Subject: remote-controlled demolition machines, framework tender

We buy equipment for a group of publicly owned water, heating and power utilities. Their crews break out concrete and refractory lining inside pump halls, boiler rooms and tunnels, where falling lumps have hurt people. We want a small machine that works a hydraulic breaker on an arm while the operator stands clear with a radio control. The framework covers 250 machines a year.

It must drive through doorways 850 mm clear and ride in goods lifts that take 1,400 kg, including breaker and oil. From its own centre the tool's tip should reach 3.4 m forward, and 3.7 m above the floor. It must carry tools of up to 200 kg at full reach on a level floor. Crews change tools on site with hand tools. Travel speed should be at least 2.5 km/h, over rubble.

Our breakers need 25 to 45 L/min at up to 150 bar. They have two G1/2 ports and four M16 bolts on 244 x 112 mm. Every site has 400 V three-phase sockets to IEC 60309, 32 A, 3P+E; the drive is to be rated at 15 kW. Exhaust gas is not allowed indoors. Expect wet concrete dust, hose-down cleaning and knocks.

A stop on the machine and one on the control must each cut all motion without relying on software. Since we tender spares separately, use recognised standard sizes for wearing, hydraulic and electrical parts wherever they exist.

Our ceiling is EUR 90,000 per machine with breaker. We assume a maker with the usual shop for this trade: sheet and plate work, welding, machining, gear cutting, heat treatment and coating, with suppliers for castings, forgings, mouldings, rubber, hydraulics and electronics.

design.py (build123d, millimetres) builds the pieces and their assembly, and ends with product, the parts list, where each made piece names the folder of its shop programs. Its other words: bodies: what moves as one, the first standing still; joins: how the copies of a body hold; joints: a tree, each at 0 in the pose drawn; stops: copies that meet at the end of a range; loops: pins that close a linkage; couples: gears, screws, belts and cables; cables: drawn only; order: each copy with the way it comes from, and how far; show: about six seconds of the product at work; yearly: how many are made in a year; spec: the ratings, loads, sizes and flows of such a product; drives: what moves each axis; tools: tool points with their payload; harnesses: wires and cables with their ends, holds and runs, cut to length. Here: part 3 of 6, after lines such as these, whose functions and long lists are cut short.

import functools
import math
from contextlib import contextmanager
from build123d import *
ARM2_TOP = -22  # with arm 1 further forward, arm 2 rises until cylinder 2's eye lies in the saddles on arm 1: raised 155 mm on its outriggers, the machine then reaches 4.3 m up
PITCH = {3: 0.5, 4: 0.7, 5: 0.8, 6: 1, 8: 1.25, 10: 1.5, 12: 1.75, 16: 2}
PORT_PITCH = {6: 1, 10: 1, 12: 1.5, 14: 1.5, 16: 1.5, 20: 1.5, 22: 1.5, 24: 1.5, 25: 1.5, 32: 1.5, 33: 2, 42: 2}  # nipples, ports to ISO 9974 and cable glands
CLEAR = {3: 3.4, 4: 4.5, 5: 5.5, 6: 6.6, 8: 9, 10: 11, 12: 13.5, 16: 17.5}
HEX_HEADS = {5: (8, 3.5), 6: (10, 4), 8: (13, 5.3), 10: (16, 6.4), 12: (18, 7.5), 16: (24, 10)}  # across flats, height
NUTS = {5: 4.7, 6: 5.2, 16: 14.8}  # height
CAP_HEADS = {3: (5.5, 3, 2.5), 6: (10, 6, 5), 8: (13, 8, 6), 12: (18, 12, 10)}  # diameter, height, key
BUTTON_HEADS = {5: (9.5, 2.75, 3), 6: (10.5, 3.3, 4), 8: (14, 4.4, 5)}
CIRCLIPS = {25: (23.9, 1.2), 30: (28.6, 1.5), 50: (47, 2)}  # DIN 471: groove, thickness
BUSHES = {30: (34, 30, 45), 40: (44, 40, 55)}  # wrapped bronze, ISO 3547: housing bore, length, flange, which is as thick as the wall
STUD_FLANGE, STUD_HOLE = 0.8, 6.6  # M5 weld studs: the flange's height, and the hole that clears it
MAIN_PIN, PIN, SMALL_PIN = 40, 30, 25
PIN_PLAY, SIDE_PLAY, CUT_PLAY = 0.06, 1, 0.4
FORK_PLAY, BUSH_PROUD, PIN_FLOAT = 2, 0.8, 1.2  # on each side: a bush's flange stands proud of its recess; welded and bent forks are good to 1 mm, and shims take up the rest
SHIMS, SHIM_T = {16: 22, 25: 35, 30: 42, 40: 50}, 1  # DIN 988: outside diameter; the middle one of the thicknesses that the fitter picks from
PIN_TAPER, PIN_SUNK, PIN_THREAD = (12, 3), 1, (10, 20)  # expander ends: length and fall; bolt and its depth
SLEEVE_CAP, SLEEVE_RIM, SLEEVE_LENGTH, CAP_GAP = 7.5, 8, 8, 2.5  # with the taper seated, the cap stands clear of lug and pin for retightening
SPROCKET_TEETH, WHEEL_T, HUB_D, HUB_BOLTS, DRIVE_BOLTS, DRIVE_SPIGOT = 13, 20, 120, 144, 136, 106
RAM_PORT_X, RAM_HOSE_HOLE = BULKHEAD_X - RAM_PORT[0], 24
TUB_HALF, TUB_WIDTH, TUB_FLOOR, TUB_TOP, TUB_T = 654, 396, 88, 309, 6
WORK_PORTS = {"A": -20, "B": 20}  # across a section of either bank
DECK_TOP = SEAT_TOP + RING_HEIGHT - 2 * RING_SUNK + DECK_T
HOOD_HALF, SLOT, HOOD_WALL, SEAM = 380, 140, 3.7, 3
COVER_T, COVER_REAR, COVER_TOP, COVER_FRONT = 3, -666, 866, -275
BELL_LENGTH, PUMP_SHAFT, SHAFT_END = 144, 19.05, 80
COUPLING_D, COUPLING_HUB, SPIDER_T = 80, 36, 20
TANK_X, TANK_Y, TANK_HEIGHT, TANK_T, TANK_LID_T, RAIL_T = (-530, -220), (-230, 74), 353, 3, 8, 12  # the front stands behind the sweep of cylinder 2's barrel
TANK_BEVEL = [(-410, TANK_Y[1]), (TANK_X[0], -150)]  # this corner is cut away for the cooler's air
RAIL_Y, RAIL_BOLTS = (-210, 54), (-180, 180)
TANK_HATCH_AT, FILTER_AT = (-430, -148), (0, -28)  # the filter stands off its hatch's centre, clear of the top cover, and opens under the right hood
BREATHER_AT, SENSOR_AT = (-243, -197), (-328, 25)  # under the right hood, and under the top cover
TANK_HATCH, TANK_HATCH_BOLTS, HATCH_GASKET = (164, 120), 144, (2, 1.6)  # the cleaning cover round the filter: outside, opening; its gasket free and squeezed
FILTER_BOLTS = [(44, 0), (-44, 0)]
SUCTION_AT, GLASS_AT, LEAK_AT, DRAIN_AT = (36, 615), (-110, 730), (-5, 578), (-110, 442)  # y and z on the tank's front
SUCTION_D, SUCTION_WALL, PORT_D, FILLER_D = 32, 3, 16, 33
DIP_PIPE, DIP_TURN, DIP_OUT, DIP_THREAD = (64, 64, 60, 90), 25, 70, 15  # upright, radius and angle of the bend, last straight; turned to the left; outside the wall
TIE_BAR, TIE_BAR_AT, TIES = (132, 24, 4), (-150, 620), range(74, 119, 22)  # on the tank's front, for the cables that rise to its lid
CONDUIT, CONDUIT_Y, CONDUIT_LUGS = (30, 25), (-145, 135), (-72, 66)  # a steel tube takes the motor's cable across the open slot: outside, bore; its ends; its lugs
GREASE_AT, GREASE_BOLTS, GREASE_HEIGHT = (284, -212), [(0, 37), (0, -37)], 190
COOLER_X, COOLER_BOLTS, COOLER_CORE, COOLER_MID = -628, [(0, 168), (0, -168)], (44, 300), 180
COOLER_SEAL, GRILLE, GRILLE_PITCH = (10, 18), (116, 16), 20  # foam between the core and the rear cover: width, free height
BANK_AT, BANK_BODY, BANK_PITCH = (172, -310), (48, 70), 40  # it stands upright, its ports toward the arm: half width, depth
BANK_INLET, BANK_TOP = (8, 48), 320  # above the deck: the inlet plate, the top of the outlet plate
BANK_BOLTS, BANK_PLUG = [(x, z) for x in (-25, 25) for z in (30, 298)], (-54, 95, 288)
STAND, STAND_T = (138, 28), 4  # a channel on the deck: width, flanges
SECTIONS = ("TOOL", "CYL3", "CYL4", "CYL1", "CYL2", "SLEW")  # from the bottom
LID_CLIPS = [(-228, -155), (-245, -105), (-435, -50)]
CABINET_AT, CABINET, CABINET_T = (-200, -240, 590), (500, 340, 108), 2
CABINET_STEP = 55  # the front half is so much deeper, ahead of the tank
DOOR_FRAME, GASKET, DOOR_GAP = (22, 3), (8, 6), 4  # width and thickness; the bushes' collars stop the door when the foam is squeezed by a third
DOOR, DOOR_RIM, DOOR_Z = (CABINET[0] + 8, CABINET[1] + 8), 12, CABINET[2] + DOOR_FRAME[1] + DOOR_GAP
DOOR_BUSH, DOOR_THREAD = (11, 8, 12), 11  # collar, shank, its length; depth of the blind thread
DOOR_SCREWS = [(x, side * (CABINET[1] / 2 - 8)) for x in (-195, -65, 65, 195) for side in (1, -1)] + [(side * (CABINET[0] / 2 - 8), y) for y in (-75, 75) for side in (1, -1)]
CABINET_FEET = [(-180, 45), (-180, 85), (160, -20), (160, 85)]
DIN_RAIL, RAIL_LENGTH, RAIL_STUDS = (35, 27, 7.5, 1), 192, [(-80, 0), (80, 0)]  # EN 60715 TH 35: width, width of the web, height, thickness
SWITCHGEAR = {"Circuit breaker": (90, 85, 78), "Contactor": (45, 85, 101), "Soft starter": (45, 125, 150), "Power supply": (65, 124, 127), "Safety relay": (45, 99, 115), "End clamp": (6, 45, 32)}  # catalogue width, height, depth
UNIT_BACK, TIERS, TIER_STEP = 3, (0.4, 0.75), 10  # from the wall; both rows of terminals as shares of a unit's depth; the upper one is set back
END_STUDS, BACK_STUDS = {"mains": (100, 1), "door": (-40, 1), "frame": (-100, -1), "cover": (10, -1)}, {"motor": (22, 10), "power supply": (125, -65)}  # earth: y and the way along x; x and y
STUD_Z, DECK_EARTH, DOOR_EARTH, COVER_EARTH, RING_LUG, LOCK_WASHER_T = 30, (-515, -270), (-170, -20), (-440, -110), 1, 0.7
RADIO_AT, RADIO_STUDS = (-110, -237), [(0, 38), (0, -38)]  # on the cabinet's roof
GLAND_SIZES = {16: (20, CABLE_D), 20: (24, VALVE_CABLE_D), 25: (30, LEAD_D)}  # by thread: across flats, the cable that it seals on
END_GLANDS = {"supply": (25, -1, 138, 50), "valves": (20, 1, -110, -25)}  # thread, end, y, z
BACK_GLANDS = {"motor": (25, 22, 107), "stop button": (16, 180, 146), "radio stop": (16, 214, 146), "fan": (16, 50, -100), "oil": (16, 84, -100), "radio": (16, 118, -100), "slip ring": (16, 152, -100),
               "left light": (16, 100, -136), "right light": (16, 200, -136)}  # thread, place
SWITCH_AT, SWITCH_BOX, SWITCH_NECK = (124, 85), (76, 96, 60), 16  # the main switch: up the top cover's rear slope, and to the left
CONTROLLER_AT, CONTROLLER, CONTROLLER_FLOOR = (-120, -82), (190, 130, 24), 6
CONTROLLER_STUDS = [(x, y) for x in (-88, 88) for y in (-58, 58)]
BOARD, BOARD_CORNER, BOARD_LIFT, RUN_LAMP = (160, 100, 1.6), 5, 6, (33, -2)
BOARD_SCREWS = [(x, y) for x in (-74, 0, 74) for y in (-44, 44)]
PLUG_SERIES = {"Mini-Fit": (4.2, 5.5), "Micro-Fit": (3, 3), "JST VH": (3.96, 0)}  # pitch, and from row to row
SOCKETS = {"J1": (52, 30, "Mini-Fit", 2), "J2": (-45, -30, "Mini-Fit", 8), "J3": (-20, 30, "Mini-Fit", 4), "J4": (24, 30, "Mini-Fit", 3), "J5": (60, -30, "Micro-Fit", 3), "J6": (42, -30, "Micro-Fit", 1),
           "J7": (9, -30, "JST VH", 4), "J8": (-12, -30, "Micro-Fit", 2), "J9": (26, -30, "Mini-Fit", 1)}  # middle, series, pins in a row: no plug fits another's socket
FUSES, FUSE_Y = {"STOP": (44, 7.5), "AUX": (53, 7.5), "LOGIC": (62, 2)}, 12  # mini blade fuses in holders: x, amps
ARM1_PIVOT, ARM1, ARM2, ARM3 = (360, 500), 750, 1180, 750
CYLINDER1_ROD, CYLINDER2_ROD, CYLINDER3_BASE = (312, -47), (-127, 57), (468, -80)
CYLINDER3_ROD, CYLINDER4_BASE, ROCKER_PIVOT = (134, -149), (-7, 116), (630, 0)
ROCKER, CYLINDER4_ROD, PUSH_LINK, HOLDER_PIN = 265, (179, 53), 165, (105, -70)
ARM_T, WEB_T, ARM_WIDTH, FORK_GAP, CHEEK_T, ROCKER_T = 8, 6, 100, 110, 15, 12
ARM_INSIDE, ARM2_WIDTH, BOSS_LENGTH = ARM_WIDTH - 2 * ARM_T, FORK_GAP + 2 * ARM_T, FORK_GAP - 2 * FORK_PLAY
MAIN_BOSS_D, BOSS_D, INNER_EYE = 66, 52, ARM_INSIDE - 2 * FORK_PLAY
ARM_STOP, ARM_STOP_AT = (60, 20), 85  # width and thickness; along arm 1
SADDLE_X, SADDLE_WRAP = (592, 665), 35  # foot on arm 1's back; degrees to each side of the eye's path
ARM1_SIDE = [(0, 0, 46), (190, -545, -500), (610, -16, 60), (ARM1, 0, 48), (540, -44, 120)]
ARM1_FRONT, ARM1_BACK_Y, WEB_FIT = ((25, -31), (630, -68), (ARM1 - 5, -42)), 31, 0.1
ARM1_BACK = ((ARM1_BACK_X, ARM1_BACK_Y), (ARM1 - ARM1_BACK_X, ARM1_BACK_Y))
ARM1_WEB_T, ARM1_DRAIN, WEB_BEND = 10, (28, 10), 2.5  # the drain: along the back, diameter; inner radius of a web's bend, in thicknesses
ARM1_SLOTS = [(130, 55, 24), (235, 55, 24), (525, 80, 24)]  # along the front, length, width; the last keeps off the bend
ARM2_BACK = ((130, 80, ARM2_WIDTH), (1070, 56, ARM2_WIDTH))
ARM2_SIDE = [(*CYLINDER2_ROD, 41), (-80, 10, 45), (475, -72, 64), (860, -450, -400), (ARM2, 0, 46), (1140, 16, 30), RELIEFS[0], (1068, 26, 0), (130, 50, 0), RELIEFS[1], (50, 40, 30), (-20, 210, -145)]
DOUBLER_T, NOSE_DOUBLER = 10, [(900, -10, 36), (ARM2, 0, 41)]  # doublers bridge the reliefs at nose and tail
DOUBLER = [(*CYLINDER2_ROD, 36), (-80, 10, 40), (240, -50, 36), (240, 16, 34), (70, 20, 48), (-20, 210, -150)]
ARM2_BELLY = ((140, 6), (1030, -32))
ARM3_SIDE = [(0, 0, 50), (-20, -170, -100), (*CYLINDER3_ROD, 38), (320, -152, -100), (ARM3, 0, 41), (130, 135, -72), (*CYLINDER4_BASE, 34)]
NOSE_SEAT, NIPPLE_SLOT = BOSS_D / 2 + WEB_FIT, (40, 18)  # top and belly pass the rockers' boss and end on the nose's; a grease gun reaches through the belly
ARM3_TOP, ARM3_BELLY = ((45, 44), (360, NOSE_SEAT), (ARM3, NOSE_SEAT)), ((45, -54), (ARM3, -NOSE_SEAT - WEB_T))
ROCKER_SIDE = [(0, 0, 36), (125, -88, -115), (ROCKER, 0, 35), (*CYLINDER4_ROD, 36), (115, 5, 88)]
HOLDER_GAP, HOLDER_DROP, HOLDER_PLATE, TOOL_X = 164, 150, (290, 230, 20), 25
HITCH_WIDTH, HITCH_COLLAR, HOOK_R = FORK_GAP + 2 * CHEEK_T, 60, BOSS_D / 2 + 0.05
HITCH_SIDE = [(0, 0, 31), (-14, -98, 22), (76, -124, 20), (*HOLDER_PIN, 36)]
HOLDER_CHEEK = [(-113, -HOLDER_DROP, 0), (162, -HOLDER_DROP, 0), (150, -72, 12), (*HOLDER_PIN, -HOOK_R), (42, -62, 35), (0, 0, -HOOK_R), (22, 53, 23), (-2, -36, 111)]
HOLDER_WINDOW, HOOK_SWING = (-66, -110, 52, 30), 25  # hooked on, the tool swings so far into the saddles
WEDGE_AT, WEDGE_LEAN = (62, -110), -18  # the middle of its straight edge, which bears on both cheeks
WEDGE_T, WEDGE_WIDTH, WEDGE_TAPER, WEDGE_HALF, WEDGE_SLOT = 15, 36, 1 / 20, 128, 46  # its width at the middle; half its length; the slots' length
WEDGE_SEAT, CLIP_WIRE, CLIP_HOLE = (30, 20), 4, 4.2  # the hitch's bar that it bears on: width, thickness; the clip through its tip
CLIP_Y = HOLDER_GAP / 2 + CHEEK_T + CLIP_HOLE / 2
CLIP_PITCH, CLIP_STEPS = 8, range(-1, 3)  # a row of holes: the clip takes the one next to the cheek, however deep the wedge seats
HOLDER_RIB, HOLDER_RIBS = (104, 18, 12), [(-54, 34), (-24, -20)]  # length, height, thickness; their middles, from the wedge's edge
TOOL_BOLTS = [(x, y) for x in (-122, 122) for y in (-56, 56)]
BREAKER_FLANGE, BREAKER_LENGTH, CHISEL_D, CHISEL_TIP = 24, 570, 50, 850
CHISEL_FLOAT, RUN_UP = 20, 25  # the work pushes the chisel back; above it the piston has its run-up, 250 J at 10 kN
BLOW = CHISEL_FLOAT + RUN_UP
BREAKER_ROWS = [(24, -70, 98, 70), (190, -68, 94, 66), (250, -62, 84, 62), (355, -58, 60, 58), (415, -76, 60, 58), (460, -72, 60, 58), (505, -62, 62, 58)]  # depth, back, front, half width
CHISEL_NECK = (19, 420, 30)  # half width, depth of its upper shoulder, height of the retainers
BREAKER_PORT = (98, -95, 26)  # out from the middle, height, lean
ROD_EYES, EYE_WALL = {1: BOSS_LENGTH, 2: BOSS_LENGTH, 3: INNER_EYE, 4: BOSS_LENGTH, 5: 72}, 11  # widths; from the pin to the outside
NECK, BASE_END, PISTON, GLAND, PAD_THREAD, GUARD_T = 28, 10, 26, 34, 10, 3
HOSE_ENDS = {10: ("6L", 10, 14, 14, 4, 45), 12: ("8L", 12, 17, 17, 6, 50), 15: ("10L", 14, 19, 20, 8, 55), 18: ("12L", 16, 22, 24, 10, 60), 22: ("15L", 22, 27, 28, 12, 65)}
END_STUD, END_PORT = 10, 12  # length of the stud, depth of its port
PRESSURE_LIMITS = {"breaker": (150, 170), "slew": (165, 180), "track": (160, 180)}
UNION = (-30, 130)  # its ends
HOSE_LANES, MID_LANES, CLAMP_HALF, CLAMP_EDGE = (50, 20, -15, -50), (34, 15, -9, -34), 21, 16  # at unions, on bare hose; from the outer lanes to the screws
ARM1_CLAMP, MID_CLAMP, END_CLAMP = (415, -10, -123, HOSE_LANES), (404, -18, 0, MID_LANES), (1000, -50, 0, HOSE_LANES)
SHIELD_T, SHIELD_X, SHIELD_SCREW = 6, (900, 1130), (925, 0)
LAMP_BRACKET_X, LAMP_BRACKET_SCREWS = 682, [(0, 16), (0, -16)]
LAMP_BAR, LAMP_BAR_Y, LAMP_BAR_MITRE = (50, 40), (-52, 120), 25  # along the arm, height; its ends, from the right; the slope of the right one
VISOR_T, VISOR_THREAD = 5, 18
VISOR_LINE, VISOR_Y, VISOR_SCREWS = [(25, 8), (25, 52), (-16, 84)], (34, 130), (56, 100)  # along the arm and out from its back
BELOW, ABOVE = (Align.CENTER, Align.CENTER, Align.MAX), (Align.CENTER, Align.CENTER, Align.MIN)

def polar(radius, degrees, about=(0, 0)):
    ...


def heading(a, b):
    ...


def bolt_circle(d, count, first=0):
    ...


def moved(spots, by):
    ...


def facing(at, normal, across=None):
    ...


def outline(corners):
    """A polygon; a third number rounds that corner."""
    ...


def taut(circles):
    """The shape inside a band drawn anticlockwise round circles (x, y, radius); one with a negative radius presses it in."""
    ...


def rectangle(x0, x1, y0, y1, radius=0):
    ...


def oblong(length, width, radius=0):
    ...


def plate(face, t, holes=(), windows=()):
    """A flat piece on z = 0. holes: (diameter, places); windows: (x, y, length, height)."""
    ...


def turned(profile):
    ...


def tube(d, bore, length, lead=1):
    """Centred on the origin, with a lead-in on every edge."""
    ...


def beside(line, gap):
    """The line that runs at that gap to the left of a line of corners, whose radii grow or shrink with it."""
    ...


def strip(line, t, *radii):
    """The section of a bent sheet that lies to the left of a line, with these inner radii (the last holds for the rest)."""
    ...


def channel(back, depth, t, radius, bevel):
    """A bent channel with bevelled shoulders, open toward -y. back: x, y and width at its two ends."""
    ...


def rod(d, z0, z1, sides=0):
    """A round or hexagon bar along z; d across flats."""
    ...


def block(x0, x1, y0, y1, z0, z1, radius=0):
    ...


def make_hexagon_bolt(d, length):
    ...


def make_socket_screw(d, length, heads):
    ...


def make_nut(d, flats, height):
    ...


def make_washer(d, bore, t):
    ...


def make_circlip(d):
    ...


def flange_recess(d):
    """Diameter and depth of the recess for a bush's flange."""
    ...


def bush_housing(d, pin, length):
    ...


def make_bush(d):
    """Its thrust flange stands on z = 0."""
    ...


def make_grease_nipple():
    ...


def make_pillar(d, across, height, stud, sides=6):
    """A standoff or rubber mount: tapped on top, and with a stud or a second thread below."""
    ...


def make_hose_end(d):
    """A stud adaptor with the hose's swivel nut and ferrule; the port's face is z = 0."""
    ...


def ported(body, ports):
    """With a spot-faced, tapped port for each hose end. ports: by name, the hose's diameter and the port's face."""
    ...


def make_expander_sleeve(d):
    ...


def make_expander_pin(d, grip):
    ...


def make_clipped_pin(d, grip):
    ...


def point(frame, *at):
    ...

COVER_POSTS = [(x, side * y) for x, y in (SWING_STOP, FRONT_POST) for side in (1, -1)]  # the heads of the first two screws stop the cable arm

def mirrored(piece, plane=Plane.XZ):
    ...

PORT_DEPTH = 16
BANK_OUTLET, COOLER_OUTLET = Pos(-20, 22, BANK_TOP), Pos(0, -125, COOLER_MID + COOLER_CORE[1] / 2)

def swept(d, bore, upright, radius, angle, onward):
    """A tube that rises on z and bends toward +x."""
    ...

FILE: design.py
def make_pump_rotor():
    with BuildPart() as rotor:
        add(rod(PUMP_SHAFT, SHAFT_END + SPIDER_T - BELL_LENGTH, 80))
        add(block(-2.4, 2.4, 0, 11.7, -42, -22))
        add(rod(72, 80, 139.9))
        with PolarLocations(25, 9):
            add(rod(13, 95, 140), mode=Mode.SUBTRACT)  # the pistons' bores
    return rotor.part


def tank_plan():
    """Floor and lid stand out for their welds."""
    corners = [(TANK_X[0], TANK_Y[0]), (TANK_X[1], TANK_Y[0]), (TANK_X[1], TANK_Y[1]), *TANK_BEVEL]
    return outline([(x, y, 4) for x, y in beside([corners[-1], *corners, corners[0]], -4)[1:-1]])


def make_tank_floor():
    return plate(tank_plan(), TANK_T)


def tank_wall(line):
    return plate(strip(line, TANK_T, TANK_T), TANK_HEIGHT - TANK_T)


def make_tank_back():
    return tank_wall([(TANK_X[1] - TANK_T, TANK_Y[1]), *TANK_BEVEL, (TANK_X[0], TANK_Y[0])])


def along_dip_pipe(short):
    """The place so far short of its outer end, with z along it."""
    upright, radius, angle, onward = DIP_PIPE
    return Pos(radius, 0, upright) * Rot(0, angle, 0) * Pos(-radius, 0, onward - short)


DIP = Pos(TANK_X[1] - TANK_T / 2, *SUCTION_AT) * Rot(0, 0, DIP_TURN) * Pos(-along_dip_pipe(DIP_OUT).position)


def make_tank_front():
    floor, way = DECK_TOP + RAIL_T + TANK_T, (DIP * along_dip_pipe(0)).z_axis.direction
    r = (SUCTION_D + CUT_PLAY) / 2
    with BuildPart() as wall:
        add(tank_wall([(TANK_X[0] + TANK_T, TANK_Y[0]), (TANK_X[1], TANK_Y[0]), (TANK_X[1], TANK_Y[1])]))
        with BuildSketch(Plane((TANK_X[1], 0, -floor), (0, 1, 0), (1, 0, 0))):
            with Locations(GLASS_AT, LEAK_AT, DRAIN_AT):
                Circle(PORT_D / 2 + 2)
            with Locations(SUCTION_AT):
                Ellipse((r + TANK_T / 2 * math.hypot(way.Y, way.Z)) / way.X, r + 0.3, rotation=heading((0, 0), (way.Y, way.Z)))
        extrude(amount=-TANK_T, mode=Mode.SUBTRACT)
    return wall.part


def make_suction_stub():
    """A dip pipe, welded into the tank's front, with a thread for the strainer."""
    return swept(SUCTION_D, SUCTION_D - 2 * SUCTION_WALL, *DIP_PIPE)


def make_suction_strainer():
    r = SUCTION_D / 2
    with BuildPart() as strainer:
        add(turned([(0, -50), (38, -50), (38, 0), (22, 0), (22, DIP_THREAD - 2), (r, DIP_THREAD - 2), (r, -3), (36, -3), (36, -48), (0, -48)]))
        with Locations((0, 0, -25)), PolarLocations(37, 12):
            Box(6, 14, 38, mode=Mode.SUBTRACT)  # gauze covers these windows
    return strainer.part


def make_tank_boss():
    return plate(oblong(44, 44, 8), RAIL_T, [(PORT_D, [(0, 0)])])


def make_tank_lid():
    return plate(tank_plan(), TANK_LID_T, [(TANK_HATCH[1], [TANK_HATCH_AT]), (8, COVER_POSTS), (FILLER_D, [BREATHER_AT]), (PORT_D, [SENSOR_AT]),
                                           (6, moved(bolt_circle(TANK_HATCH_BOLTS, 8, 22.5), TANK_HATCH_AT) + LID_CLIPS)])


def hatch_disc(t, *holes):
    with BuildSketch() as face:
        Circle(TANK_HATCH[0] / 2)
    return plate(face.sketch, t, [(CLEAR[6], bolt_circle(TANK_HATCH_BOLTS, 8, 22.5)), *holes])


def make_tank_hatch():
    return hatch_disc(TANK_LID_T, (61, [FILTER_AT]), (8, moved(FILTER_BOLTS, FILTER_AT)))


def make_hatch_gasket():
    return hatch_disc(HATCH_GASKET[0], (TANK_HATCH[1], [(0, 0)]))


def make_tie_bar():
    length, width, t = TIE_BAR
    return plate(outline([(0, -width / 2), (length, -width / 2, 6), (length, width / 2, 6), (0, width / 2)]), t, windows=[(x + side * 6, 0, 5, 8) for x in TIES for side in (1, -1)])


def conduit_axis():
    _, x, y = BACK_GLANDS["motor"]
    return CABINET_AT[0] + x, CABINET_AT[2] + y


def make_motor_conduit():
    return tube(*CONDUIT, CONDUIT_Y[1] - CONDUIT_Y[0], 0)


def make_conduit_lug():
    out = conduit_axis()[0] - TANK_X[1]
    return plate(taut([(0, -28, 0), (out, 0, 22), (0, 28, 0)]), WEB_T, [(CONDUIT[0] + CUT_PLAY, [(out, 0)])])


def make_conduit_bush():
    outside, bore = CONDUIT
    return turned([(bore / 2 - 1.5, -10), (bore / 2, -10), (bore / 2, 0), (outside / 2, 0), (outside / 2, 2), (bore / 2 - 1.5, 2, 1.5)])


def make_tank_rail():
    return plate(rectangle(RAIL_BOLTS[0] - 14, RAIL_BOLTS[1] + 14, -15, 15, 10), RAIL_T, [(CLEAR[10], [(x, 0) for x in RAIL_BOLTS])])


def make_return_filter():
    with BuildPart() as unit:
        add(plate(taut([(*FILTER_BOLTS[1], 10), (0, 0, 38), (*FILTER_BOLTS[0], 10), (0, 0, 38)]), 10, [(CLEAR[8], FILTER_BOLTS)]))
        add(rod(60, -170, 0))
        add(rod(68, 10, 44))
        add(rod(24, 44, 52, 6))
    return unit.part


def make_breather():
    return turned([(0, -10), (FILLER_D / 2, -10), (FILLER_D / 2, 0), (21, 0), (21, 12), (28, 12), (28, 44, 6), (0, 44)])


def make_oil_sensor():
    with BuildPart() as sensor:
        add(rod(10, -220, -10))
        add(rod(16, -10, 0))
        add(rod(24, 0, 30, 6))
    return sensor.part

def make_tank_fitting(d, tail=0):
    with BuildPart() as fitting:
        add(rod(d, -RAIL_T, 7 + tail))
        add(rod(d + 6, 0, 7, 6))
        if tail:
            Hole(5)
    return fitting.part


def make_grease_pump():
    with BuildPart() as pump:
        add(plate(oblong(30, 94, 8), 5, [(CLEAR[8], GREASE_BOLTS)]))
        add(rod(54, 5, GREASE_HEIGHT - 50))  # cartridge
        add(block(-27, 27, -27, 27, GREASE_HEIGHT - 50, GREASE_HEIGHT, 5))
    return pump.part


def make_oil_cooler():
    (t, size), foot = COOLER_CORE, COOLER_MID - COOLER_CORE[1] / 2
    with BuildPart() as cooler:
        with Locations((0, 0, COOLER_MID)):
            Box(t, size, size)
        add(block(t / 2 - 3, t / 2, -size / 2, size / 2, 0, foot))  # keeps the hot air from coming back underneath
        for side in (1, -1):
            with Locations((0, side * 147, 0)):
                Box(t, 6, foot, align=ABOVE)
            with Locations((0, side * 163, 0)):
                Box(t, 36, 5, align=ABOVE)
        with Locations(*COOLER_BOLTS):
            Hole(CLEAR[8] / 2)
        with Locations(COOLER_OUTLET):
            Hole(11, PORT_DEPTH)
        with Locations(*[(-t / 2, 0, COOLER_MID + z) for z in range(-120, 121, 12)]):
            Box(16, 250, 6, mode=Mode.SUBTRACT)  # fins
    return cooler.part


def make_cooler_seal():
    """Up both sides of the core and across its top."""
    (width, t), half, top = COOLER_SEAL, SLOT - SEAM, COOLER_MID + COOLER_CORE[1] / 2
    return plate(rectangle(-half, half, 0, top) - rectangle(width - half, half - width, 0, top - width), t)


def make_cooler_fan():
    with BuildPart() as fan:
        add(make_washer(270, 256, 42))
        add(rod(90, 4, 46))
        with Locations((0, 0, 40)):  # finger guard
            for d in range(110, 240, 24):
                add(make_washer(d + 3, d - 3, 2))
            with PolarLocations(86, 4):
                Box(88, 4, 2, align=ABOVE)
        with Locations((0, 0, 22)), PolarLocations(86, 7):
            Box(88, 42, 2, rotation=(35, 0, 0))
    return fan.part


def bank_section(name):
    return BANK_INLET[1] + BANK_PITCH * (SECTIONS.index(name) + 0.5)


def bank_ports():
    half, depth = BANK_BODY
    inward, low, high = lambda x, z: facing((x, depth, z), (0, 1, 0)), sum(BANK_INLET) / 2, BANK_TOP - 16
    return {"chassis return": (18, inward(-42, low)), "chassis pressure": (18, inward(-2, low)), "pressure": (22, inward(40, low)),
            **{f"{name} {way}": (22 if name == "TOOL" else 15, inward(x * (1.2 if name == "TOOL" else 1), bank_section(name))) for name in SECTIONS for way, x in WORK_PORTS.items()},
            "chassis signal": (10, inward(-20, high)), "signal": (10, inward(20, high)), "grease pump": (10, facing((half, depth - 12, high), (1, 0, 0)))}


def bank_bolts():
    return [facing((x, 0, z), (0, -1, 0)) for x, z in BANK_BOLTS]


def make_valve_bank():
    (half, depth), (x, y, z) = BANK_BODY, BANK_PLUG
    with BuildPart() as bank:
        add(block(-half - 10, half + 10, 0, depth, *BANK_INLET))
        add(block(2 - half, half - 2, 2, depth - 2, BANK_INLET[1], z))
        add(block(-half, half, 0, depth, z, BANK_TOP))
        add(block(x - 14, x + 14, depth - 20, y + 27, z, BANK_TOP - 4, 4))  # socket for the solenoids' leads
        for name in SECTIONS:
            with Locations((0, 0, bank_section(name))):
                add(block(-half, half, 1, depth, 0.5 - BANK_PITCH / 2, BANK_PITCH / 2 - 0.5))
            with Locations(facing((0, 42, bank_section(name)), (1, 0, 0))):
                Cylinder(14, 2 * half + 84)  # proportional solenoids
            if name in ("TOOL", "SLEW"):
                with Locations(facing((0, depth - 8, bank_section(name) + 11), (1, 0, 0))):
                    add(rod(13, -half - 20, half + 20, 6))  # port reliefs
        with Locations(*bank_bolts()):
            Hole(4, 14)
        with Locations(BANK_OUTLET):
            Hole(11, PORT_DEPTH)
    return ported(bank.part, bank_ports())


def make_bank_stand():
    half, flange = STAND[0] / 2, STAND[1] - STAND_T
    with BuildPart() as stand:
        add(plate(strip([(-half, flange), (-half, -STAND_T), (half, -STAND_T), (half, flange)], STAND_T, STAND_T), BANK_TOP))
        with Locations(*bank_bolts()):
            Hole(CLEAR[8] / 2)
    return stand.part


# ---- Electrics

def cabinet_line():
    """Its outside, seen from below."""
    half, depth = CABINET[0] / 2, CABINET[2]
    return [(-half, depth), (-half, 0), (0, 0), (0, -CABINET_STEP), (half, -CABINET_STEP), (half, depth)]


def cabinet_entries():
    """Thread and outer face of each gland."""
    return {**{name: (d, facing((side * CABINET[0] / 2, y, z), (side, 0, 0))) for name, (d, side, y, z) in END_GLANDS.items()},
            **{name: (d, facing((x, y, -CABINET_STEP), (0, 0, -1), (0, 1, 0))) for name, (d, x, y) in BACK_GLANDS.items()}}


def cabinet_studs():
    """The face under each earth stud's nuts."""
    return {**{name: facing(((CABINET_T * (1 + way) - CABINET[0]) / 2, y, STUD_Z), (way, 0, 0), (0, -1, 0)) for name, (y, way) in END_STUDS.items()},
            **{name: Pos(*spot, CABINET_T - CABINET_STEP) for name, spot in BACK_STUDS.items()}}


def make_cabinet():
    """Back and both ends. Roof, floor and door frame are seam welded to it."""
    t = CABINET_T
    with BuildPart() as box:
        with BuildSketch(Plane.XZ):
            add(strip(cabinet_line(), t, t))
        extrude(amount=CABINET[1] / 2 - t, both=True)
        for d, at in cabinet_entries().values():
            with Locations(at):
                Hole(d / 2 + 0.25, t)
        with Locations(*cabinet_studs().values()):
            Hole(CLEAR[6] / 2, t)
    return box.part


def make_cabinet_roof(*holes):
    first, *corners, last = cabinet_line()
    return plate(outline([first, *[(*corner, CABINET_T if corner == (0, 0) else 2 * CABINET_T) for corner in corners], last]), CABINET_T, holes)


def make_cabinet_floor():
    return make_cabinet_roof((CLEAR[8], CABINET_FEET))


def door_opening(wider=0):
    return oblong(*[size - 2 * (DOOR_FRAME[0] - wider) for size in CABINET[:2]], 4 + wider)


def make_door_frame():
    return plate(oblong(*CABINET[:2]) - door_opening(), DOOR_FRAME[1], [(DOOR_BUSH[1] + CUT_PLAY / 2, DOOR_SCREWS)])


def make_door_bush():
    collar, shank, length = DOOR_BUSH
    with BuildPart() as part:
        add(rod(collar, 0, DOOR_GAP))
        add(rod(shank, -length, 0))
        add(rod(5, DOOR_GAP - DOOR_THREAD, DOOR_GAP), mode=Mode.SUBTRACT)
    return part.part


def make_cabinet_door():
    """A tray, whose rim stiffens it and sheds water past the seal."""
    t = CABINET_T
    with BuildPart() as door:
        for plane, (span, length) in ((Plane.XZ, DOOR), (Plane.YZ, DOOR[::-1])):
            with BuildSketch(plane):
                add(strip([(span / 2, t - DOOR_RIM), (span / 2, t), (-span / 2, t), (-span / 2, t - DOOR_RIM)], t, t))
            extrude(amount=length / 2 - 3 * t, both=True)
        for d, spots in ((CLEAR[5], DOOR_SCREWS), (CLEAR[6], [DOOR_EARTH])):
            with Locations(*spots):
                Hole(d / 2)
    return door.part


def make_door_gasket():
    return plate(door_opening(GASKET[0]) - door_opening(), GASKET[1])


def make_din_rail():
    width, web, height, t = DIN_RAIL
    half = [(web / 2, 0), (web / 2, height - t), (width / 2, height - t)]
    with BuildPart() as rail:
        with BuildSketch(Plane.YZ):
            add(strip([(-y, z) for y, z in half[::-1]] + half, t, 0.8))
        extrude(amount=RAIL_LENGTH / 2, both=True)
        with Locations(*RAIL_STUDS):
            Hole(STUD_HOLE / 2)
    return rail.part


def make_switchgear(name):
    """Its foot hooks behind the lips of a rail that lies on z = 0."""
    (width, height, depth), (rail, web, top, t) = SWITCHGEAR[name], DIN_RAIL
    with BuildPart() as unit:
        with Locations((0, 0, UNIT_BACK)):
            for high, share in ((height, TIERS[0] + 0.15), (height - 2 * TIER_STEP, TIERS[1] + 0.15), (height / 2, 1)):
                Box(width, high, round(share * depth), align=ABOVE)
        for half, z0, z1 in ((rail / 2 - 0.5, 0, top), (rail / 2, top - t, top), (web / 2, top, top + 1)):
            add(block(-width, width, -half, half, z0, z1), mode=Mode.SUBTRACT)
    return unit.part


SWITCH_GLANDS = {"switch in": facing((0, 20, -SWITCH_NECK - SWITCH_BOX[2]), (0, 0, -1)), "switch out": facing((0, -SWITCH_BOX[1] / 2, -SWITCH_NECK - 20), (0, -1, 0))}


def make_main_switch():
    """Its threaded neck passes the cover, whose outside is z = 0."""
    with BuildPart() as switch:
        with Locations((0, 0, -SWITCH_NECK - SWITCH_BOX[2])):
            add(plate(oblong(*SWITCH_BOX[:2], 8), SWITCH_BOX[2]))
        add(rod(36, -SWITCH_NECK, -COVER_T))
        add(rod(22, -COVER_T, 8))
        Hole(4.05, 30)
        with Locations(*SWITCH_GLANDS.values()):
            Hole(12.5, 12)
    return switch.part


def make_switch_plate():
    return plate(oblong(48, 48, 5), 8, [(22, [(0, 0)])])


def make_switch_handle():
    with BuildPart() as handle:
        add(rod(8, -29.9, 8.2))
        add(rod(42, 8.2, 14))
        add(block(-22, 22, -6, 6, 14, 30, 4))
        with Locations(facing((13, 0, 22), (0, 1, 0))):
            Hole(4)  # for a padlock
    return handle.part


def make_cable_gland(d):
    flats, bore = GLAND_SIZES[d]
    with BuildPart() as gland:
        add(rod(d, -10, 0))
        add(rod(flats, 0, 6, 6))
        add(turned([(0, 6), (flats / 2 - 0.5, 6), (flats / 2 - 0.5, 26, 4), (0, 26)]))
        Hole(bore / 2 + 0.1)
    return gland.part


def make_hose_bush(wall, hole):
    r = hole / 2
    return turned([(r - 4, -3), (r - 1, -3), (r + 1, 0), (r, 0), (r, wall), (r + 3, wall), (r + 3, wall + 2), (r - 4, wall + 2)])


def controller_pocket():
    return oblong(BOARD[0] + 4, BOARD[1] + 4, 7)


def make_controller_housing():
    with BuildPart() as housing:
        extrude(oblong(*CONTROLLER[:2]), CONTROLLER[2])
        extrude(Plane.XY.offset(CONTROLLER_FLOOR) * controller_pocket(), CONTROLLER[2], mode=Mode.SUBTRACT)
        for d, spots in ((STUD_HOLE, CONTROLLER_STUDS), (3, BOARD_SCREWS)):
            with Locations(*spots):
                Hole(d / 2)
    return housing.part


def make_controller_lid():
    windows = [(x, y, PLUG_SERIES[series][0] * count + (4 if series == "JST VH" else 7), 22) for x, y, series, count in SOCKETS.values()] + [(FUSES["AUX"][0], FUSE_Y, 30, 22)]
    return plate(oblong(*CONTROLLER[:2], 3), CABINET_T, [(CLEAR[5], [*CONTROLLER_STUDS, RUN_LAMP])], windows)


def make_control_board():
    return plate(oblong(*BOARD[:2], BOARD_CORNER), BOARD[2], [(3.2, BOARD_SCREWS)])


def make_radio_receiver():
    with BuildPart() as radio:
        add(plate(oblong(24, 92, 6), 4, [(STUD_HOLE, RADIO_STUDS)]))
        add(block(-50, 50, -30, 30, 0, 34, 8))
        with Locations((-35, 0)):
            add(rod(9, 34, 72))  # aerial
    return radio.part


# ---- Arm

def clamp_frame(clamp):
    return Pos(*clamp[:2]) * Rot(0, 0, clamp[2])


def beside_lanes(lanes):
    return lanes[-1] - CLAMP_EDGE, lanes[0] + CLAMP_EDGE


def clamp_screws(clamp):
    return [point(clamp_frame(clamp), 0, y)[:2] for y in beside_lanes(clamp[3])]


def along_web(link, line):
    return link * Pos(*line[0]) * Rot(0, 0, heading(*line[:2])) * Rot(-90, 0, 0)


def web(line, width, t=WEB_T, slots=()):
    """Bent at the line's corners; its first stretch lies on z = 0. slots: place along that stretch, length, width."""
    with BuildPart() as part:
        with BuildSketch(Plane(along_web(Pos(), line).inverse())):
            add(strip(line, t, WEB_BEND * t))
        extrude(amount=width / 2, both=True)
        for x, *sizes in slots:
            with BuildSketch(), Locations((x, 0)):
                SlotOverall(*sizes)
            extrude(amount=t, mode=Mode.SUBTRACT)
    return part.part


def greased_boss(d, pin):
    with BuildPart() as part:
        add(bush_housing(d, pin, BOSS_LENGTH))
        with Locations(facing((d / 2, 0, 0), (1, 0, 0))):
            Hole(3, d / 2)  # for a grease nipple
    return part.part


def make_main_boss():
    return greased_boss(MAIN_BOSS_D, MAIN_PIN)


def make_link_boss():
    return greased_boss(BOSS_D, PIN)


def make_arm_1_side():
    return plate(taut(ARM1_SIDE), ARM_T, [(MAIN_BOSS_D + CUT_PLAY, [(0, 0), (ARM1, 0)]), (6, clamp_screws(ARM1_CLAMP))])


def make_arm_1_front():
    return web(ARM1_FRONT, ARM_INSIDE, ARM1_WEB_T, ARM1_SLOTS)


def make_arm_1_back():
    with BuildPart() as back:
        add(web(ARM1_BACK, ARM_INSIDE, ARM1_WEB_T))
        with Locations((ARM1_DRAIN[0], 0)):
            Hole(ARM1_DRAIN[1] / 2)
    return back.part


def make_arm_saddle():
    eye, foot, r = point(Pos(ARM1, 0) * Rot(0, 0, ARM2_TOP), *CYLINDER2_ROD)[:2], ARM1_BACK_Y + ARM1_WEB_T, MAIN_PIN / 2 + EYE_WALL
    path = heading((ARM1, 0), eye) + 90
    upper, lower = (polar(r, path + side * SADDLE_WRAP, eye) for side in (-1, 1))
    with BuildSketch() as face:
        add(outline([(SADDLE_X[0], foot), (SADDLE_X[1], foot), (lower[0] + 6, lower[1] + 2), upper, (upper[0] - 14, upper[1], 8)]))
        with Locations(polar(-CUT_PLAY, path, eye)):
            Circle(r + CUT_PLAY, mode=Mode.SUBTRACT)
    return plate(face.sketch, ARM_STOP[1])


def on_arm_2_back(x):
    """z stands up from the back, x runs along it."""
    return Pos(*ARM2_BACK[0][:2]) * Rot(0, 0, heading(*ARM2_BACK)) * Pos(x - ARM2_BACK[0][0], 0) * Rot(-90, 0, 0)


def make_arm_2_channel():
    with BuildPart() as arm:
        add(channel(ARM2_BACK, 60, ARM_T, 10, 19))
        with Locations((0, 0, FORK_GAP / 2), (0, 0, -ARM2_WIDTH / 2)):
            add(plate(taut(ARM2_SIDE), ARM_T))
        for d, spots in ((MAIN_PIN, [(0, 0), (ARM2, 0), CYLINDER1_ROD, CYLINDER2_ROD]), (PIN, [CYLINDER3_BASE]), (6, clamp_screws(MID_CLAMP)), (CLEAR[8], [SHIELD_SCREW])):
            with Locations(*spots):
                Hole(d / 2)
        with Locations(on_arm_2_back(LAMP_BRACKET_X)), Locations(*LAMP_BRACKET_SCREWS):
            Hole(4, 2 * ARM_T)
    return arm.part


def make_arm_2_doubler():
    return plate(taut(DOUBLER), DOUBLER_T, [(MAIN_PIN, [(0, 0), CYLINDER2_ROD])])


def make_nose_doubler():
    return plate(taut(NOSE_DOUBLER), DOUBLER_T, [(MAIN_PIN, [(ARM2, 0)]), (6, clamp_screws(END_CLAMP)[1:]), (8, [SHIELD_SCREW])])


def make_arm_2_belly():
    return web(ARM2_BELLY, FORK_GAP)


def make_arm_3_side():
    return plate(taut(ARM3_SIDE), ARM_T, [(MAIN_BOSS_D + CUT_PLAY, [(0, 0)]), (BOSS_D + CUT_PLAY, [ROCKER_PIVOT, (ARM3, 0)]), (PIN, [CYLINDER3_ROD, CYLINDER4_BASE])])


def make_arm_3_top():
    return web(ARM3_TOP, ARM_INSIDE)


def make_arm_3_belly():
    nipple = point(along_web(Pos(), ARM3_BELLY).inverse(), ROCKER_PIVOT[0], -NOSE_SEAT)[0]
    return web(ARM3_BELLY, ARM_INSIDE, slots=[(round(nipple), *NIPPLE_SLOT)])


def make_rocker():
    return plate(taut(ROCKER_SIDE), ROCKER_T, [(PIN, [(0, 0), CYLINDER4_ROD, (ROCKER, 0)])])


def make_push_link_web():
    with BuildSketch() as face:
        add(rectangle(0, PUSH_LINK, -19, 19))
        with Locations((0, 0), (PUSH_LINK, 0)):
            Circle(BOSS_D / 2 + 0.1, mode=Mode.SUBTRACT)
    return plate(face.sketch, WHEEL_T)


def by_the_wedge():
    return Pos(*WEDGE_AT) * Rot(0, 0, WEDGE_LEAN)


def slotted(circles, draw=0):
    """A side with the wedge's slot; draw: the room that it leaves ahead of the wedge."""
    with BuildSketch() as face:
        add(taut(circles))
        with Locations(by_the_wedge()):
            add(rectangle(-WEDGE_SLOT, draw, -WEDGE_T / 2 - CUT_PLAY, WEDGE_T / 2 + CUT_PLAY), mode=Mode.SUBTRACT)
    return face.sketch


def make_hitch_side():
    return plate(slotted(HITCH_SIDE, 4), CHEEK_T, [(PIN, [(0, 0), HOLDER_PIN])])


def wedge_flank(y):
    return WEDGE_TAPER * y - WEDGE_WIDTH, y


def make_wedge_seat():
    half, back = FORK_GAP / 2, -WEDGE_WIDTH - WEDGE_SEAT[0]
    return plate(outline([(back, -half), wedge_flank(-half), wedge_flank(half), (back, half)]), WEDGE_SEAT[1])


def make_locking_wedge():
    """It is driven in along +y."""
    with BuildPart() as wedge:
        add(plate(outline([(*wedge_flank(-WEDGE_HALF), 6), (0, -WEDGE_HALF, 6), (0, WEDGE_HALF, 10), (*wedge_flank(WEDGE_HALF), 10)]), WEDGE_T))
        with Locations(*[facing((0, CLIP_Y + k * CLIP_PITCH, WEDGE_T / 2), (1, 0, 0)) for k in CLIP_STEPS]):
            Hole(CLIP_HOLE / 2)
    return wedge.part


def make_wedge_clip():
    """Its straight leg lies along x in the wedge; the other presses on the wedge's face and hooks behind its flank."""
    face, flank = (WEDGE_T + CLIP_WIRE) / 2 - 0.2, wedge_flank(CLIP_Y)[0]
    with BuildPart() as clip:
        with BuildLine(Plane.XZ) as wire:
            FilletPolyline((flank - 10, 0), (24, 0), (24, 18), (7, 18), (-2, face), (flank - 1, face), (flank - 7, face - 3), (flank - 14, face + 1), radius=6)
        with BuildSketch(Plane.YZ.offset(flank - 10)):
            Circle(CLIP_WIRE / 2)
        sweep(path=wire.line)
    return clip.part


def make_holder_cheek():
    return plate(slotted(HOLDER_CHEEK), CHEEK_T, windows=[HOLDER_WINDOW])


def make_holder_rib():
    length, height, t = HOLDER_RIB
    return plate(outline([(-length / 2, 0), (length / 2, 0), (length / 2 - 12, height, 12), (12 - length / 2, height, 12)]), t)


def make_holder_boss():
    """It stands on the hitch's side; the holder's cheek lies against its collar."""
    bore, r, collar = PIN / 2, BOSS_D / 2, (HOLDER_GAP - HITCH_WIDTH) / 2 - CUT_PLAY
    end, rim = (HOLDER_GAP - HITCH_WIDTH) / 2 + CHEEK_T, HITCH_COLLAR / 2
    return turned([(bore + 1, 0), (rim - 2, 0), (rim, 2), (rim, collar - 1), (rim - 1, collar), (r, collar), (r, end - 1), (r - 1, end), (bore + 1, end), (bore, end - 1), (bore, 1)])


def make_holder_plate():
    return plate(oblong(*HOLDER_PLATE[:2], 18), HOLDER_PLATE[2], [(CLEAR[16], TOOL_BOLTS)])


def make_right_hose_shield():
    (x0, x1), (x, y) = SHIELD_X, clamp_screws(END_CLAMP)[0]
    with BuildPart() as shield:
        with BuildSketch(Plane.YZ.offset(x0)):
            add(strip([(-18, 0), (66, 0), (66, 40), (44, 62)], SHIELD_T, SHIELD_T))
        extrude(amount=x1 - x0)
        add(block(x - 18, x + 18, y - 15, 0, 0, SHIELD_T, 8))
        for d, spot in ((6, (x, y)), (CLEAR[6], clamp_screws(END_CLAMP)[1]), (CLEAR[8], SHIELD_SCREW)):
            with Locations(spot):
                Hole(d / 2, 10)
    return shield.part


def make_left_hose_shield():
    return mirrored(make_right_hose_shield(), Plane.XY)


def make_lamp_bracket():
    """It lies on the arm's back under the bar, and reaches down the right side."""
    half, side = LAMP_BAR[0] / 2, ARM2_WIDTH / 2 + 13
    with BuildPart() as bracket:
        with BuildSketch(Plane.YZ):
            add(strip([(-side, -50), (-side, 0), (LAMP_BAR_Y[1], 0)], SHIELD_T, SHIELD_T))
        extrude(amount=half, both=True)
        with BuildSketch(Plane.XZ.offset(side)):
            add(outline([(-half, -40), (-half, -72, 6), (70, -72, 6), (70, -40, 6)]))  # the hoses slide on this strap
        extrude(amount=SHIELD_T, dir=(0, -1, 0))
        with Locations(*LAMP_BRACKET_SCREWS):
            Hole(CLEAR[8] / 2)
    return bracket.part


def visor_screws(lift=0):
    return [facing((LAMP_BAR[0] / 2 + lift, y, SHIELD_T + LAMP_BAR[1] / 2), (1, 0, 0)) for y in VISOR_SCREWS]


def make_lamp_bar():
    (width, height), (right, left) = LAMP_BAR, LAMP_BAR_Y
    slope = height / 2 * math.tan(math.radians(LAMP_BAR_MITRE))
    with BuildPart() as bar:
        with BuildSketch(Plane.YZ):
            add(outline([(right - slope, SHIELD_T), (left, SHIELD_T), (left, SHIELD_T + height), (right + slope, SHIELD_T + height)]))
        extrude(amount=width / 2, both=True)
        with Locations(*LAMP_BRACKET_SCREWS):
            Hole(CLEAR[8] / 2)
        with Locations(*visor_screws()):
            Hole(3, VISOR_THREAD)
            Hole(2.5)
    return bar.part


def make_lamp_visor():
    with BuildPart() as visor:
        with BuildSketch(Plane.XZ.offset(-VISOR_Y[1])):
            add(strip(VISOR_LINE[::-1], VISOR_T, VISOR_T))
        extrude(amount=VISOR_Y[1] - VISOR_Y[0])
        with Locations(*visor_screws(VISOR_T)):
            Hole(CLEAR[6] / 2, VISOR_T)
    return visor.part


def make_hose_clamp_half(lanes, bores):
    screws = beside_lanes(lanes)
    with BuildPart() as half:
        add(block(-14, 14, screws[0] - 9, screws[1] + 9, -CLAMP_HALF, -0.2, 4))
        for y, d in zip(lanes, bores):
            with Locations(facing((0, y, 0), (1, 0, 0))):
                Hole(d / 2)
        with Locations(*[(0, y) for y in screws]):
            add(rod(11, -1, 0))
            Hole(CLEAR[6] / 2)
    return half.part


def make_hose_union(flats, ferrule, bore):
    """Two crimped ferrules with their swivel nuts on a straight adaptor."""
    with BuildPart() as union:
        add(rod(bore + 6, *UNION))
        for z0, z1 in ((UNION[0], 20), (85, UNION[1])):
            add(rod(ferrule, z0, z1))
        for z0, z1 in ((26, 44), (48, 57), (61, 79)):
            add(rod(flats, z0, z1, 6))
        Hole(bore / 2)
    return union.part


# ---- Breaker: its flange on z = 0, the chisel toward -z

def breaker_port(side):
    out, z, lean = BREAKER_PORT
    return Pos(0, side * out, z) * Rot(-side * lean, 0, 0)


def make_breaker_body():
    with BuildPart() as body:
        for depth, back, front, half in BREAKER_ROWS:
            with BuildSketch(Plane.XY.offset(-depth)):
                add(rectangle(back, front, -half, half, 26))
        loft(ruled=True)
        with Locations((0, 0, -BREAKER_FLANGE)):
            add(plate(oblong(*HOLDER_PLATE[:2], 18), BREAKER_FLANGE, [(CLEAR[16], TOOL_BOLTS)]))
        add(block(-69, 69, -66, 66, -BREAKER_LENGTH, -BREAKER_ROWS[-1][0], 20))  # wear collar
        with BuildSketch(Plane.YZ):
            add(outline([(-114, -92, 6), (-114, -140, 12), (-55, -190), (55, -190), (114, -140, 12), (114, -92, 6)]))
        extrude(amount=44, both=True)  # port lugs
        for side in (1, -1):
            with Locations(breaker_port(side)):
                add(rod(24, -10, 30, 6))  # G1/2
            with Locations(*[facing((x, side * 114, z), (0, 1, 0)) for x, z in ((-30, -108), (30, -108))]):
                Hole(7, 4)
            with Locations(facing((0, side * 111, -119), (0, side, 0))):  # the valve's plug
                add(make_washer(30, 25, 3), mode=Mode.SUBTRACT)
                add(rod(10, -2, 3, 6), mode=Mode.SUBTRACT)
        with Locations(facing((-60, 0, -122), (-1, 0, 0))):
            add(turned([(0, 0), (64, 0), (64, 38, 8), (0, 44)]))  # accumulator
            with PolarLocations(50, 8):
                add(rod(11, 32, 46), mode=Mode.SUBTRACT)
        with BuildSketch(Plane.YZ.offset(54)):
            with Locations((-27, -CHISEL_NECK[1] - 15), (27, -CHISEL_NECK[1] - 15)):
                SlotOverall(30, 16, 90)  # ends of the chisel's retainers
        extrude(amount=10, mode=Mode.SUBTRACT)
        with Locations(*[facing((-45, y, -450), (0, 1, 0)) for y in (58, -58)]):
            Hole(6, 8)
        with PolarLocations(0, 2):
            add(make_chisel_retainer(), mode=Mode.SUBTRACT)
        add(rod(CHISEL_D + 0.1, -BREAKER_LENGTH, -40), mode=Mode.SUBTRACT)
        add(rod(62.1, -230, -150 + BLOW), mode=Mode.SUBTRACT)
    return body.part


def make_breaker_piston():
    r = CHISEL_D / 2
    return turned([(0, -90), (r, -90), (r, -150), (31, -150), (31, -175), (27, -175), (27, -205), (31, -205), (31, -230), (r, -230), (r, -360), (0, -360)])


def make_chisel_retainer():
    neck, top, height = CHISEL_NECK
    return block(-45, 45, neck + 0.1, neck + 16, -top - height, -top)


def make_chisel():
    r, (neck, top, height) = CHISEL_D / 2, CHISEL_NECK
    with BuildPart() as chisel:
        add(turned([(0, -360), (r, -360), (r, 90 - CHISEL_TIP), (3, -CHISEL_TIP), (0, -CHISEL_TIP)]))
        with PolarLocations(0, 2):
            add(block(-r, r, neck, r, -top - height - CHISEL_FLOAT, -top), mode=Mode.SUBTRACT)  # flats for the retainers
    return chisel.part


# ---- The list of pieces

ORANGE, GREY, SLATE, YELLOW, BLACK = "#e4541c paint", "#4a4e55 paint", "#34373d paint", "#e6c01e paint", "black paint"
S355, DC01, C45, CRMO, ALUMINIUM = "structural steel S355", "steel DC01", "steel C45", "alloy steel 42CrMo4", "aluminium 6061-T6"
pieces, makers = {}, {}


def made(name, maker, finish, material=S355, *sizes):
    makers[name] = functools.partial(maker, *sizes)
    pieces[name] = {"folder": name.lower().replace(" ", "_"), "material": material, "finish": finish}
    return name


def bought(name, sold_as, maker, *sizes, **words):
    makers[name] = functools.partial(maker, *sizes)
    pieces[name] = {"bought": sold_as, **words}
    return name


def threads(d, spots, z0, z1, male=False, pitch=None):
    return [{"male": male, "d": d, "pitch": pitch or PITCH[d], "from": [x, y, z0], "to": [x, y, z1]} for x, y in spots]


def pad_threads(height, places):
    return [{"male": False, "d": 8, "pitch": PITCH[8], "from": [x, height, 0], "to": [x, height - math.copysign(PAD_THREAD, height), 0]} for x in places]

def port_threads(d, depth, *mouths):
    return [{"male": False, "d": d, "pitch": PORT_PITCH[d], "from": list(point(at)), "to": list(point(at, 0, 0, -depth))} for at in mouths]


def hose_threads(ports):
    return [thread for d, at in ports.values() for thread in port_threads(HOSE_ENDS[d][1], END_PORT, at)]


def limited(*consumers):
    return "; ".join("{} limited to {} bar, with shock and anti-cavitation valves at {} bar".format(name, *PRESSURE_LIMITS[name]) for name in consumers)


def stud_thread(d, length):
    return threads(d, AXIS, 0, -length, True, PORT_PITCH[d])


def bolt(d, length):
    return bought(f"Bolt M{d}x{length}", f"ISO4017 M{d}x{length}", make_hexagon_bolt, d, length)


def nut(d):
    return bought(f"Nut M{d}", f"ISO4032 M{d}", make_nut, d, HEX_HEADS[d][0], NUTS[d])


def cap_screw(d, length):
    return bought(f"Cap screw M{d}x{length}", f"ISO4762 M{d}x{length}", make_socket_screw, d, length, CAP_HEADS)


def button_screw(d, length):
    return bought(f"Button screw M{d}x{length}", f"ISO7380 M{d}x{length}", make_socket_screw, d, length, BUTTON_HEADS)


def bush(d):
    return bought(f"Bush {d}", "flanged wrapped bronze pivot bush with graphite-filled pockets, {} x {} x {}, flange {}".format(d, *BUSHES[d]), make_bush, d, material="bronze", finish="bronze")


def circlip(d):
    return bought(f"Circlip {d}", f"external circlip DIN 471 {d} x {CIRCLIPS[d][1]}", make_circlip, d, material="spring steel", finish="blackened steel", flexible=True)


def hose_bush(wall, hole=RAM_HOSE_HOLE):
    name = f"Hose grommet {wall}" + f"x{hole}" * (hole != RAM_HOSE_HOLE)
    return bought(name, f"barbed push-in rubber grommet {hole - 8} in a {hole} mm hole, for {wall} mm plate", make_hose_bush, wall, hole, material="rubber", finish="black rubber")


def pillar(name, d, across, height, stud, sides=6, **words):
    ends = threads(d, AXIS, height, height - min(2 * d, height - 1)) + threads(d, AXIS, 0, -stud or 2 * d, bool(stud))
    return bought(f"{name} M{d}x{height}", f"{name.lower()} M{d}, {across} x {height}", make_pillar, d, across, height, stud, sides, threads=ends, **{"material": "steel", "finish": "zinc steel", **words})


# ---- Placing, joining and ordering

AXIS, FLIP = [(0, 0)], Rot(180, 0, 0)
places, bodies, joins, joints, loops, couples, drives, stops, cables = {}, {"chassis": []}, [], [], [], [], [], [], []
order = []
benches, carriers = [order], ["chassis"]
mouths = {}  # for each hose end: its body, and the place where the hose leaves it along z


def toward(frame, way):
    return [round(v, 6) for v in Vector(point(frame, *way)) - frame.position]


@contextmanager
def on(body):
    carriers.append(body)
    yield body
    carriers.pop()


@contextmanager
def aside(name, frame=Pos(), way=(0, 0, 1), travel=400, path=None):
    """What is put inside is built on a bench of its own, and then brought in as one."""
    benches.append([])
    yield
    steps = benches.pop()
    benches[-1] += [{"group": name, "steps": steps}, {"put": ["@" + name], **({"path": path} if path else {"from": toward(frame, way), "travel": travel})}]


def place(name, at, body=None):
    places.setdefault(name, []).append(at)
    bodies.setdefault(body or carriers[-1], []).append(copy := f"{name}-{len(places[name])}")
    return copy


def together(at, *copies, way=(0, 0, 1), travel=250, onward=()):
    """onward: the points that they pass beyond their travel, where no straight way leads out."""
    way = toward(at, way)
    spots = [at.position, at.position + Vector(way) * travel, *map(Vector, onward)]
    benches[-1].append({"put": list(copies), **({"path": [list(b - a) for a, b in zip(spots, spots[1:])]} if onward else {"from": way, "travel": travel})})
    return copies


def put(name, at, *onto, by="weld", **way_in):
    """One copy, which comes from way in its own coordinates and is joined to the copies named."""
    copy, = together(at, place(name, at), **way_in)
    joins.extend([copy, other, by] for other in onto)
    return copy


def screw(name, face, spots=AXIS):
    # Each goes in with anaerobic thread locker, which also seals those in the tank; no join is listed for it
    return [put(name, face * Pos(*spot), travel=makers[name].args[1] + 2) for spot in spots]


def hinge(name, carrier, body, frame, **words):
    joints.append({"name": name, "type": "hinge", "on": carrier, "moves": body, "at": point(frame), "axis": toward(frame, (0, 0, 1)), **words})


def drive(joint, by, rated, peak, speed, **words):
    drives.append({"joint": joint, "by": list(by), "rated": rated, "peak": peak, "speed": speed, "brake": True, **words})


def press_bushes(d, frame, length, seat):
    for end in (frame, frame * FLIP):
        put(bush(d), end * Pos(0, 0, length / 2 - flange_recess(d)[1]), seat, by="press", travel=50)


def shim(d):
    return bought(f"Shim {d}", f"shim ring DIN 988 {d} x {SHIMS[d]}, from a set of 0.3 to 2 mm", make_washer, SHIMS[d], d + 0.1, SHIM_T, material="spring steel", finish="steel")


def pivot_bushes(d, frame, length, seat):
    press_bushes(d, frame, length, seat)
    for end in (frame, frame * FLIP):
        put(shim(d), end * Pos(0, 0, length / 2 + BUSH_PROUD), travel=20)


def grease_nipple(at):
    put(bought("Grease nipple", "cone-head lubricating nipple with M6 thread", make_grease_nipple, material="steel", finish="zinc steel", threads=stud_thread(6, 6)), at, travel=8)


def hose_ends(unit, frame, ports, hatch=0):
    """hatch: x of the one that they come in by, in the chassis."""
    for name, (d, at) in ports.items():
        size, thread, *_, length = HOSE_ENDS[d]
        piece = bought(f"Hose end {size}", f"straight hose end {size}, ISO 8434-1, on a stud adaptor M{thread} x {PORT_PITCH[thread]}", make_hose_end, d, material="steel", finish="zinc steel", threads=stud_thread(thread, END_STUD))
        x, y, z = point(UNDER.inverse() * frame * at, 0, 0, END_PORT + 2)
        z = max(z, TUB_TOP - 45)
        put(piece, frame * at, travel=END_PORT, onward=[point(UNDER, *spot) for spot in ((x, y, z), (hatch, 0, z), (hatch, 0, z + 300)) if hatch])
        mouths[f"{unit} {name}"] = carriers[-1], frame * at * Pos(0, 0, length)


def expander_pin(d, grip, frame, lugs=()):
    """A bolt at each end drives a slit sleeve up the pin's taper, which locks it in its lug. lugs: those that nothing else holds."""
    sleeve = bought(f"Expander sleeve {d}", f"slit expander sleeve with cap, for a {d} mm pivot pin", make_expander_sleeve, d, material="steel", finish="blackened steel")
    put(made(f"Pin {d}x{grip}", make_expander_pin, "zinc steel", CRMO, d, grip), frame, travel=grip + 10)
    for k, end in enumerate((frame, frame * FLIP)):
        put(sleeve, end * Pos(0, 0, grip / 2), *lugs[k:k + 1], by="press", travel=20)  # the taper makes the interference
        screw(bolt(PIN_THREAD[0], 25), end * Pos(0, 0, grip / 2 + SLEEVE_CAP))


def clipped_pin(d, grip, frame):
    pin = put(made(f"Clipped pin {d}x{grip}", make_clipped_pin, "zinc steel", CRMO, d, grip), frame, travel=grip + 20)
    for end in (frame, frame * FLIP):
        put(shim(d), end * Pos(0, 0, grip / 2), travel=10)
        put(circlip(d), end * Pos(0, 0, grip / 2 + PIN_FLOAT + 0.05), pin, by="snap", travel=10)
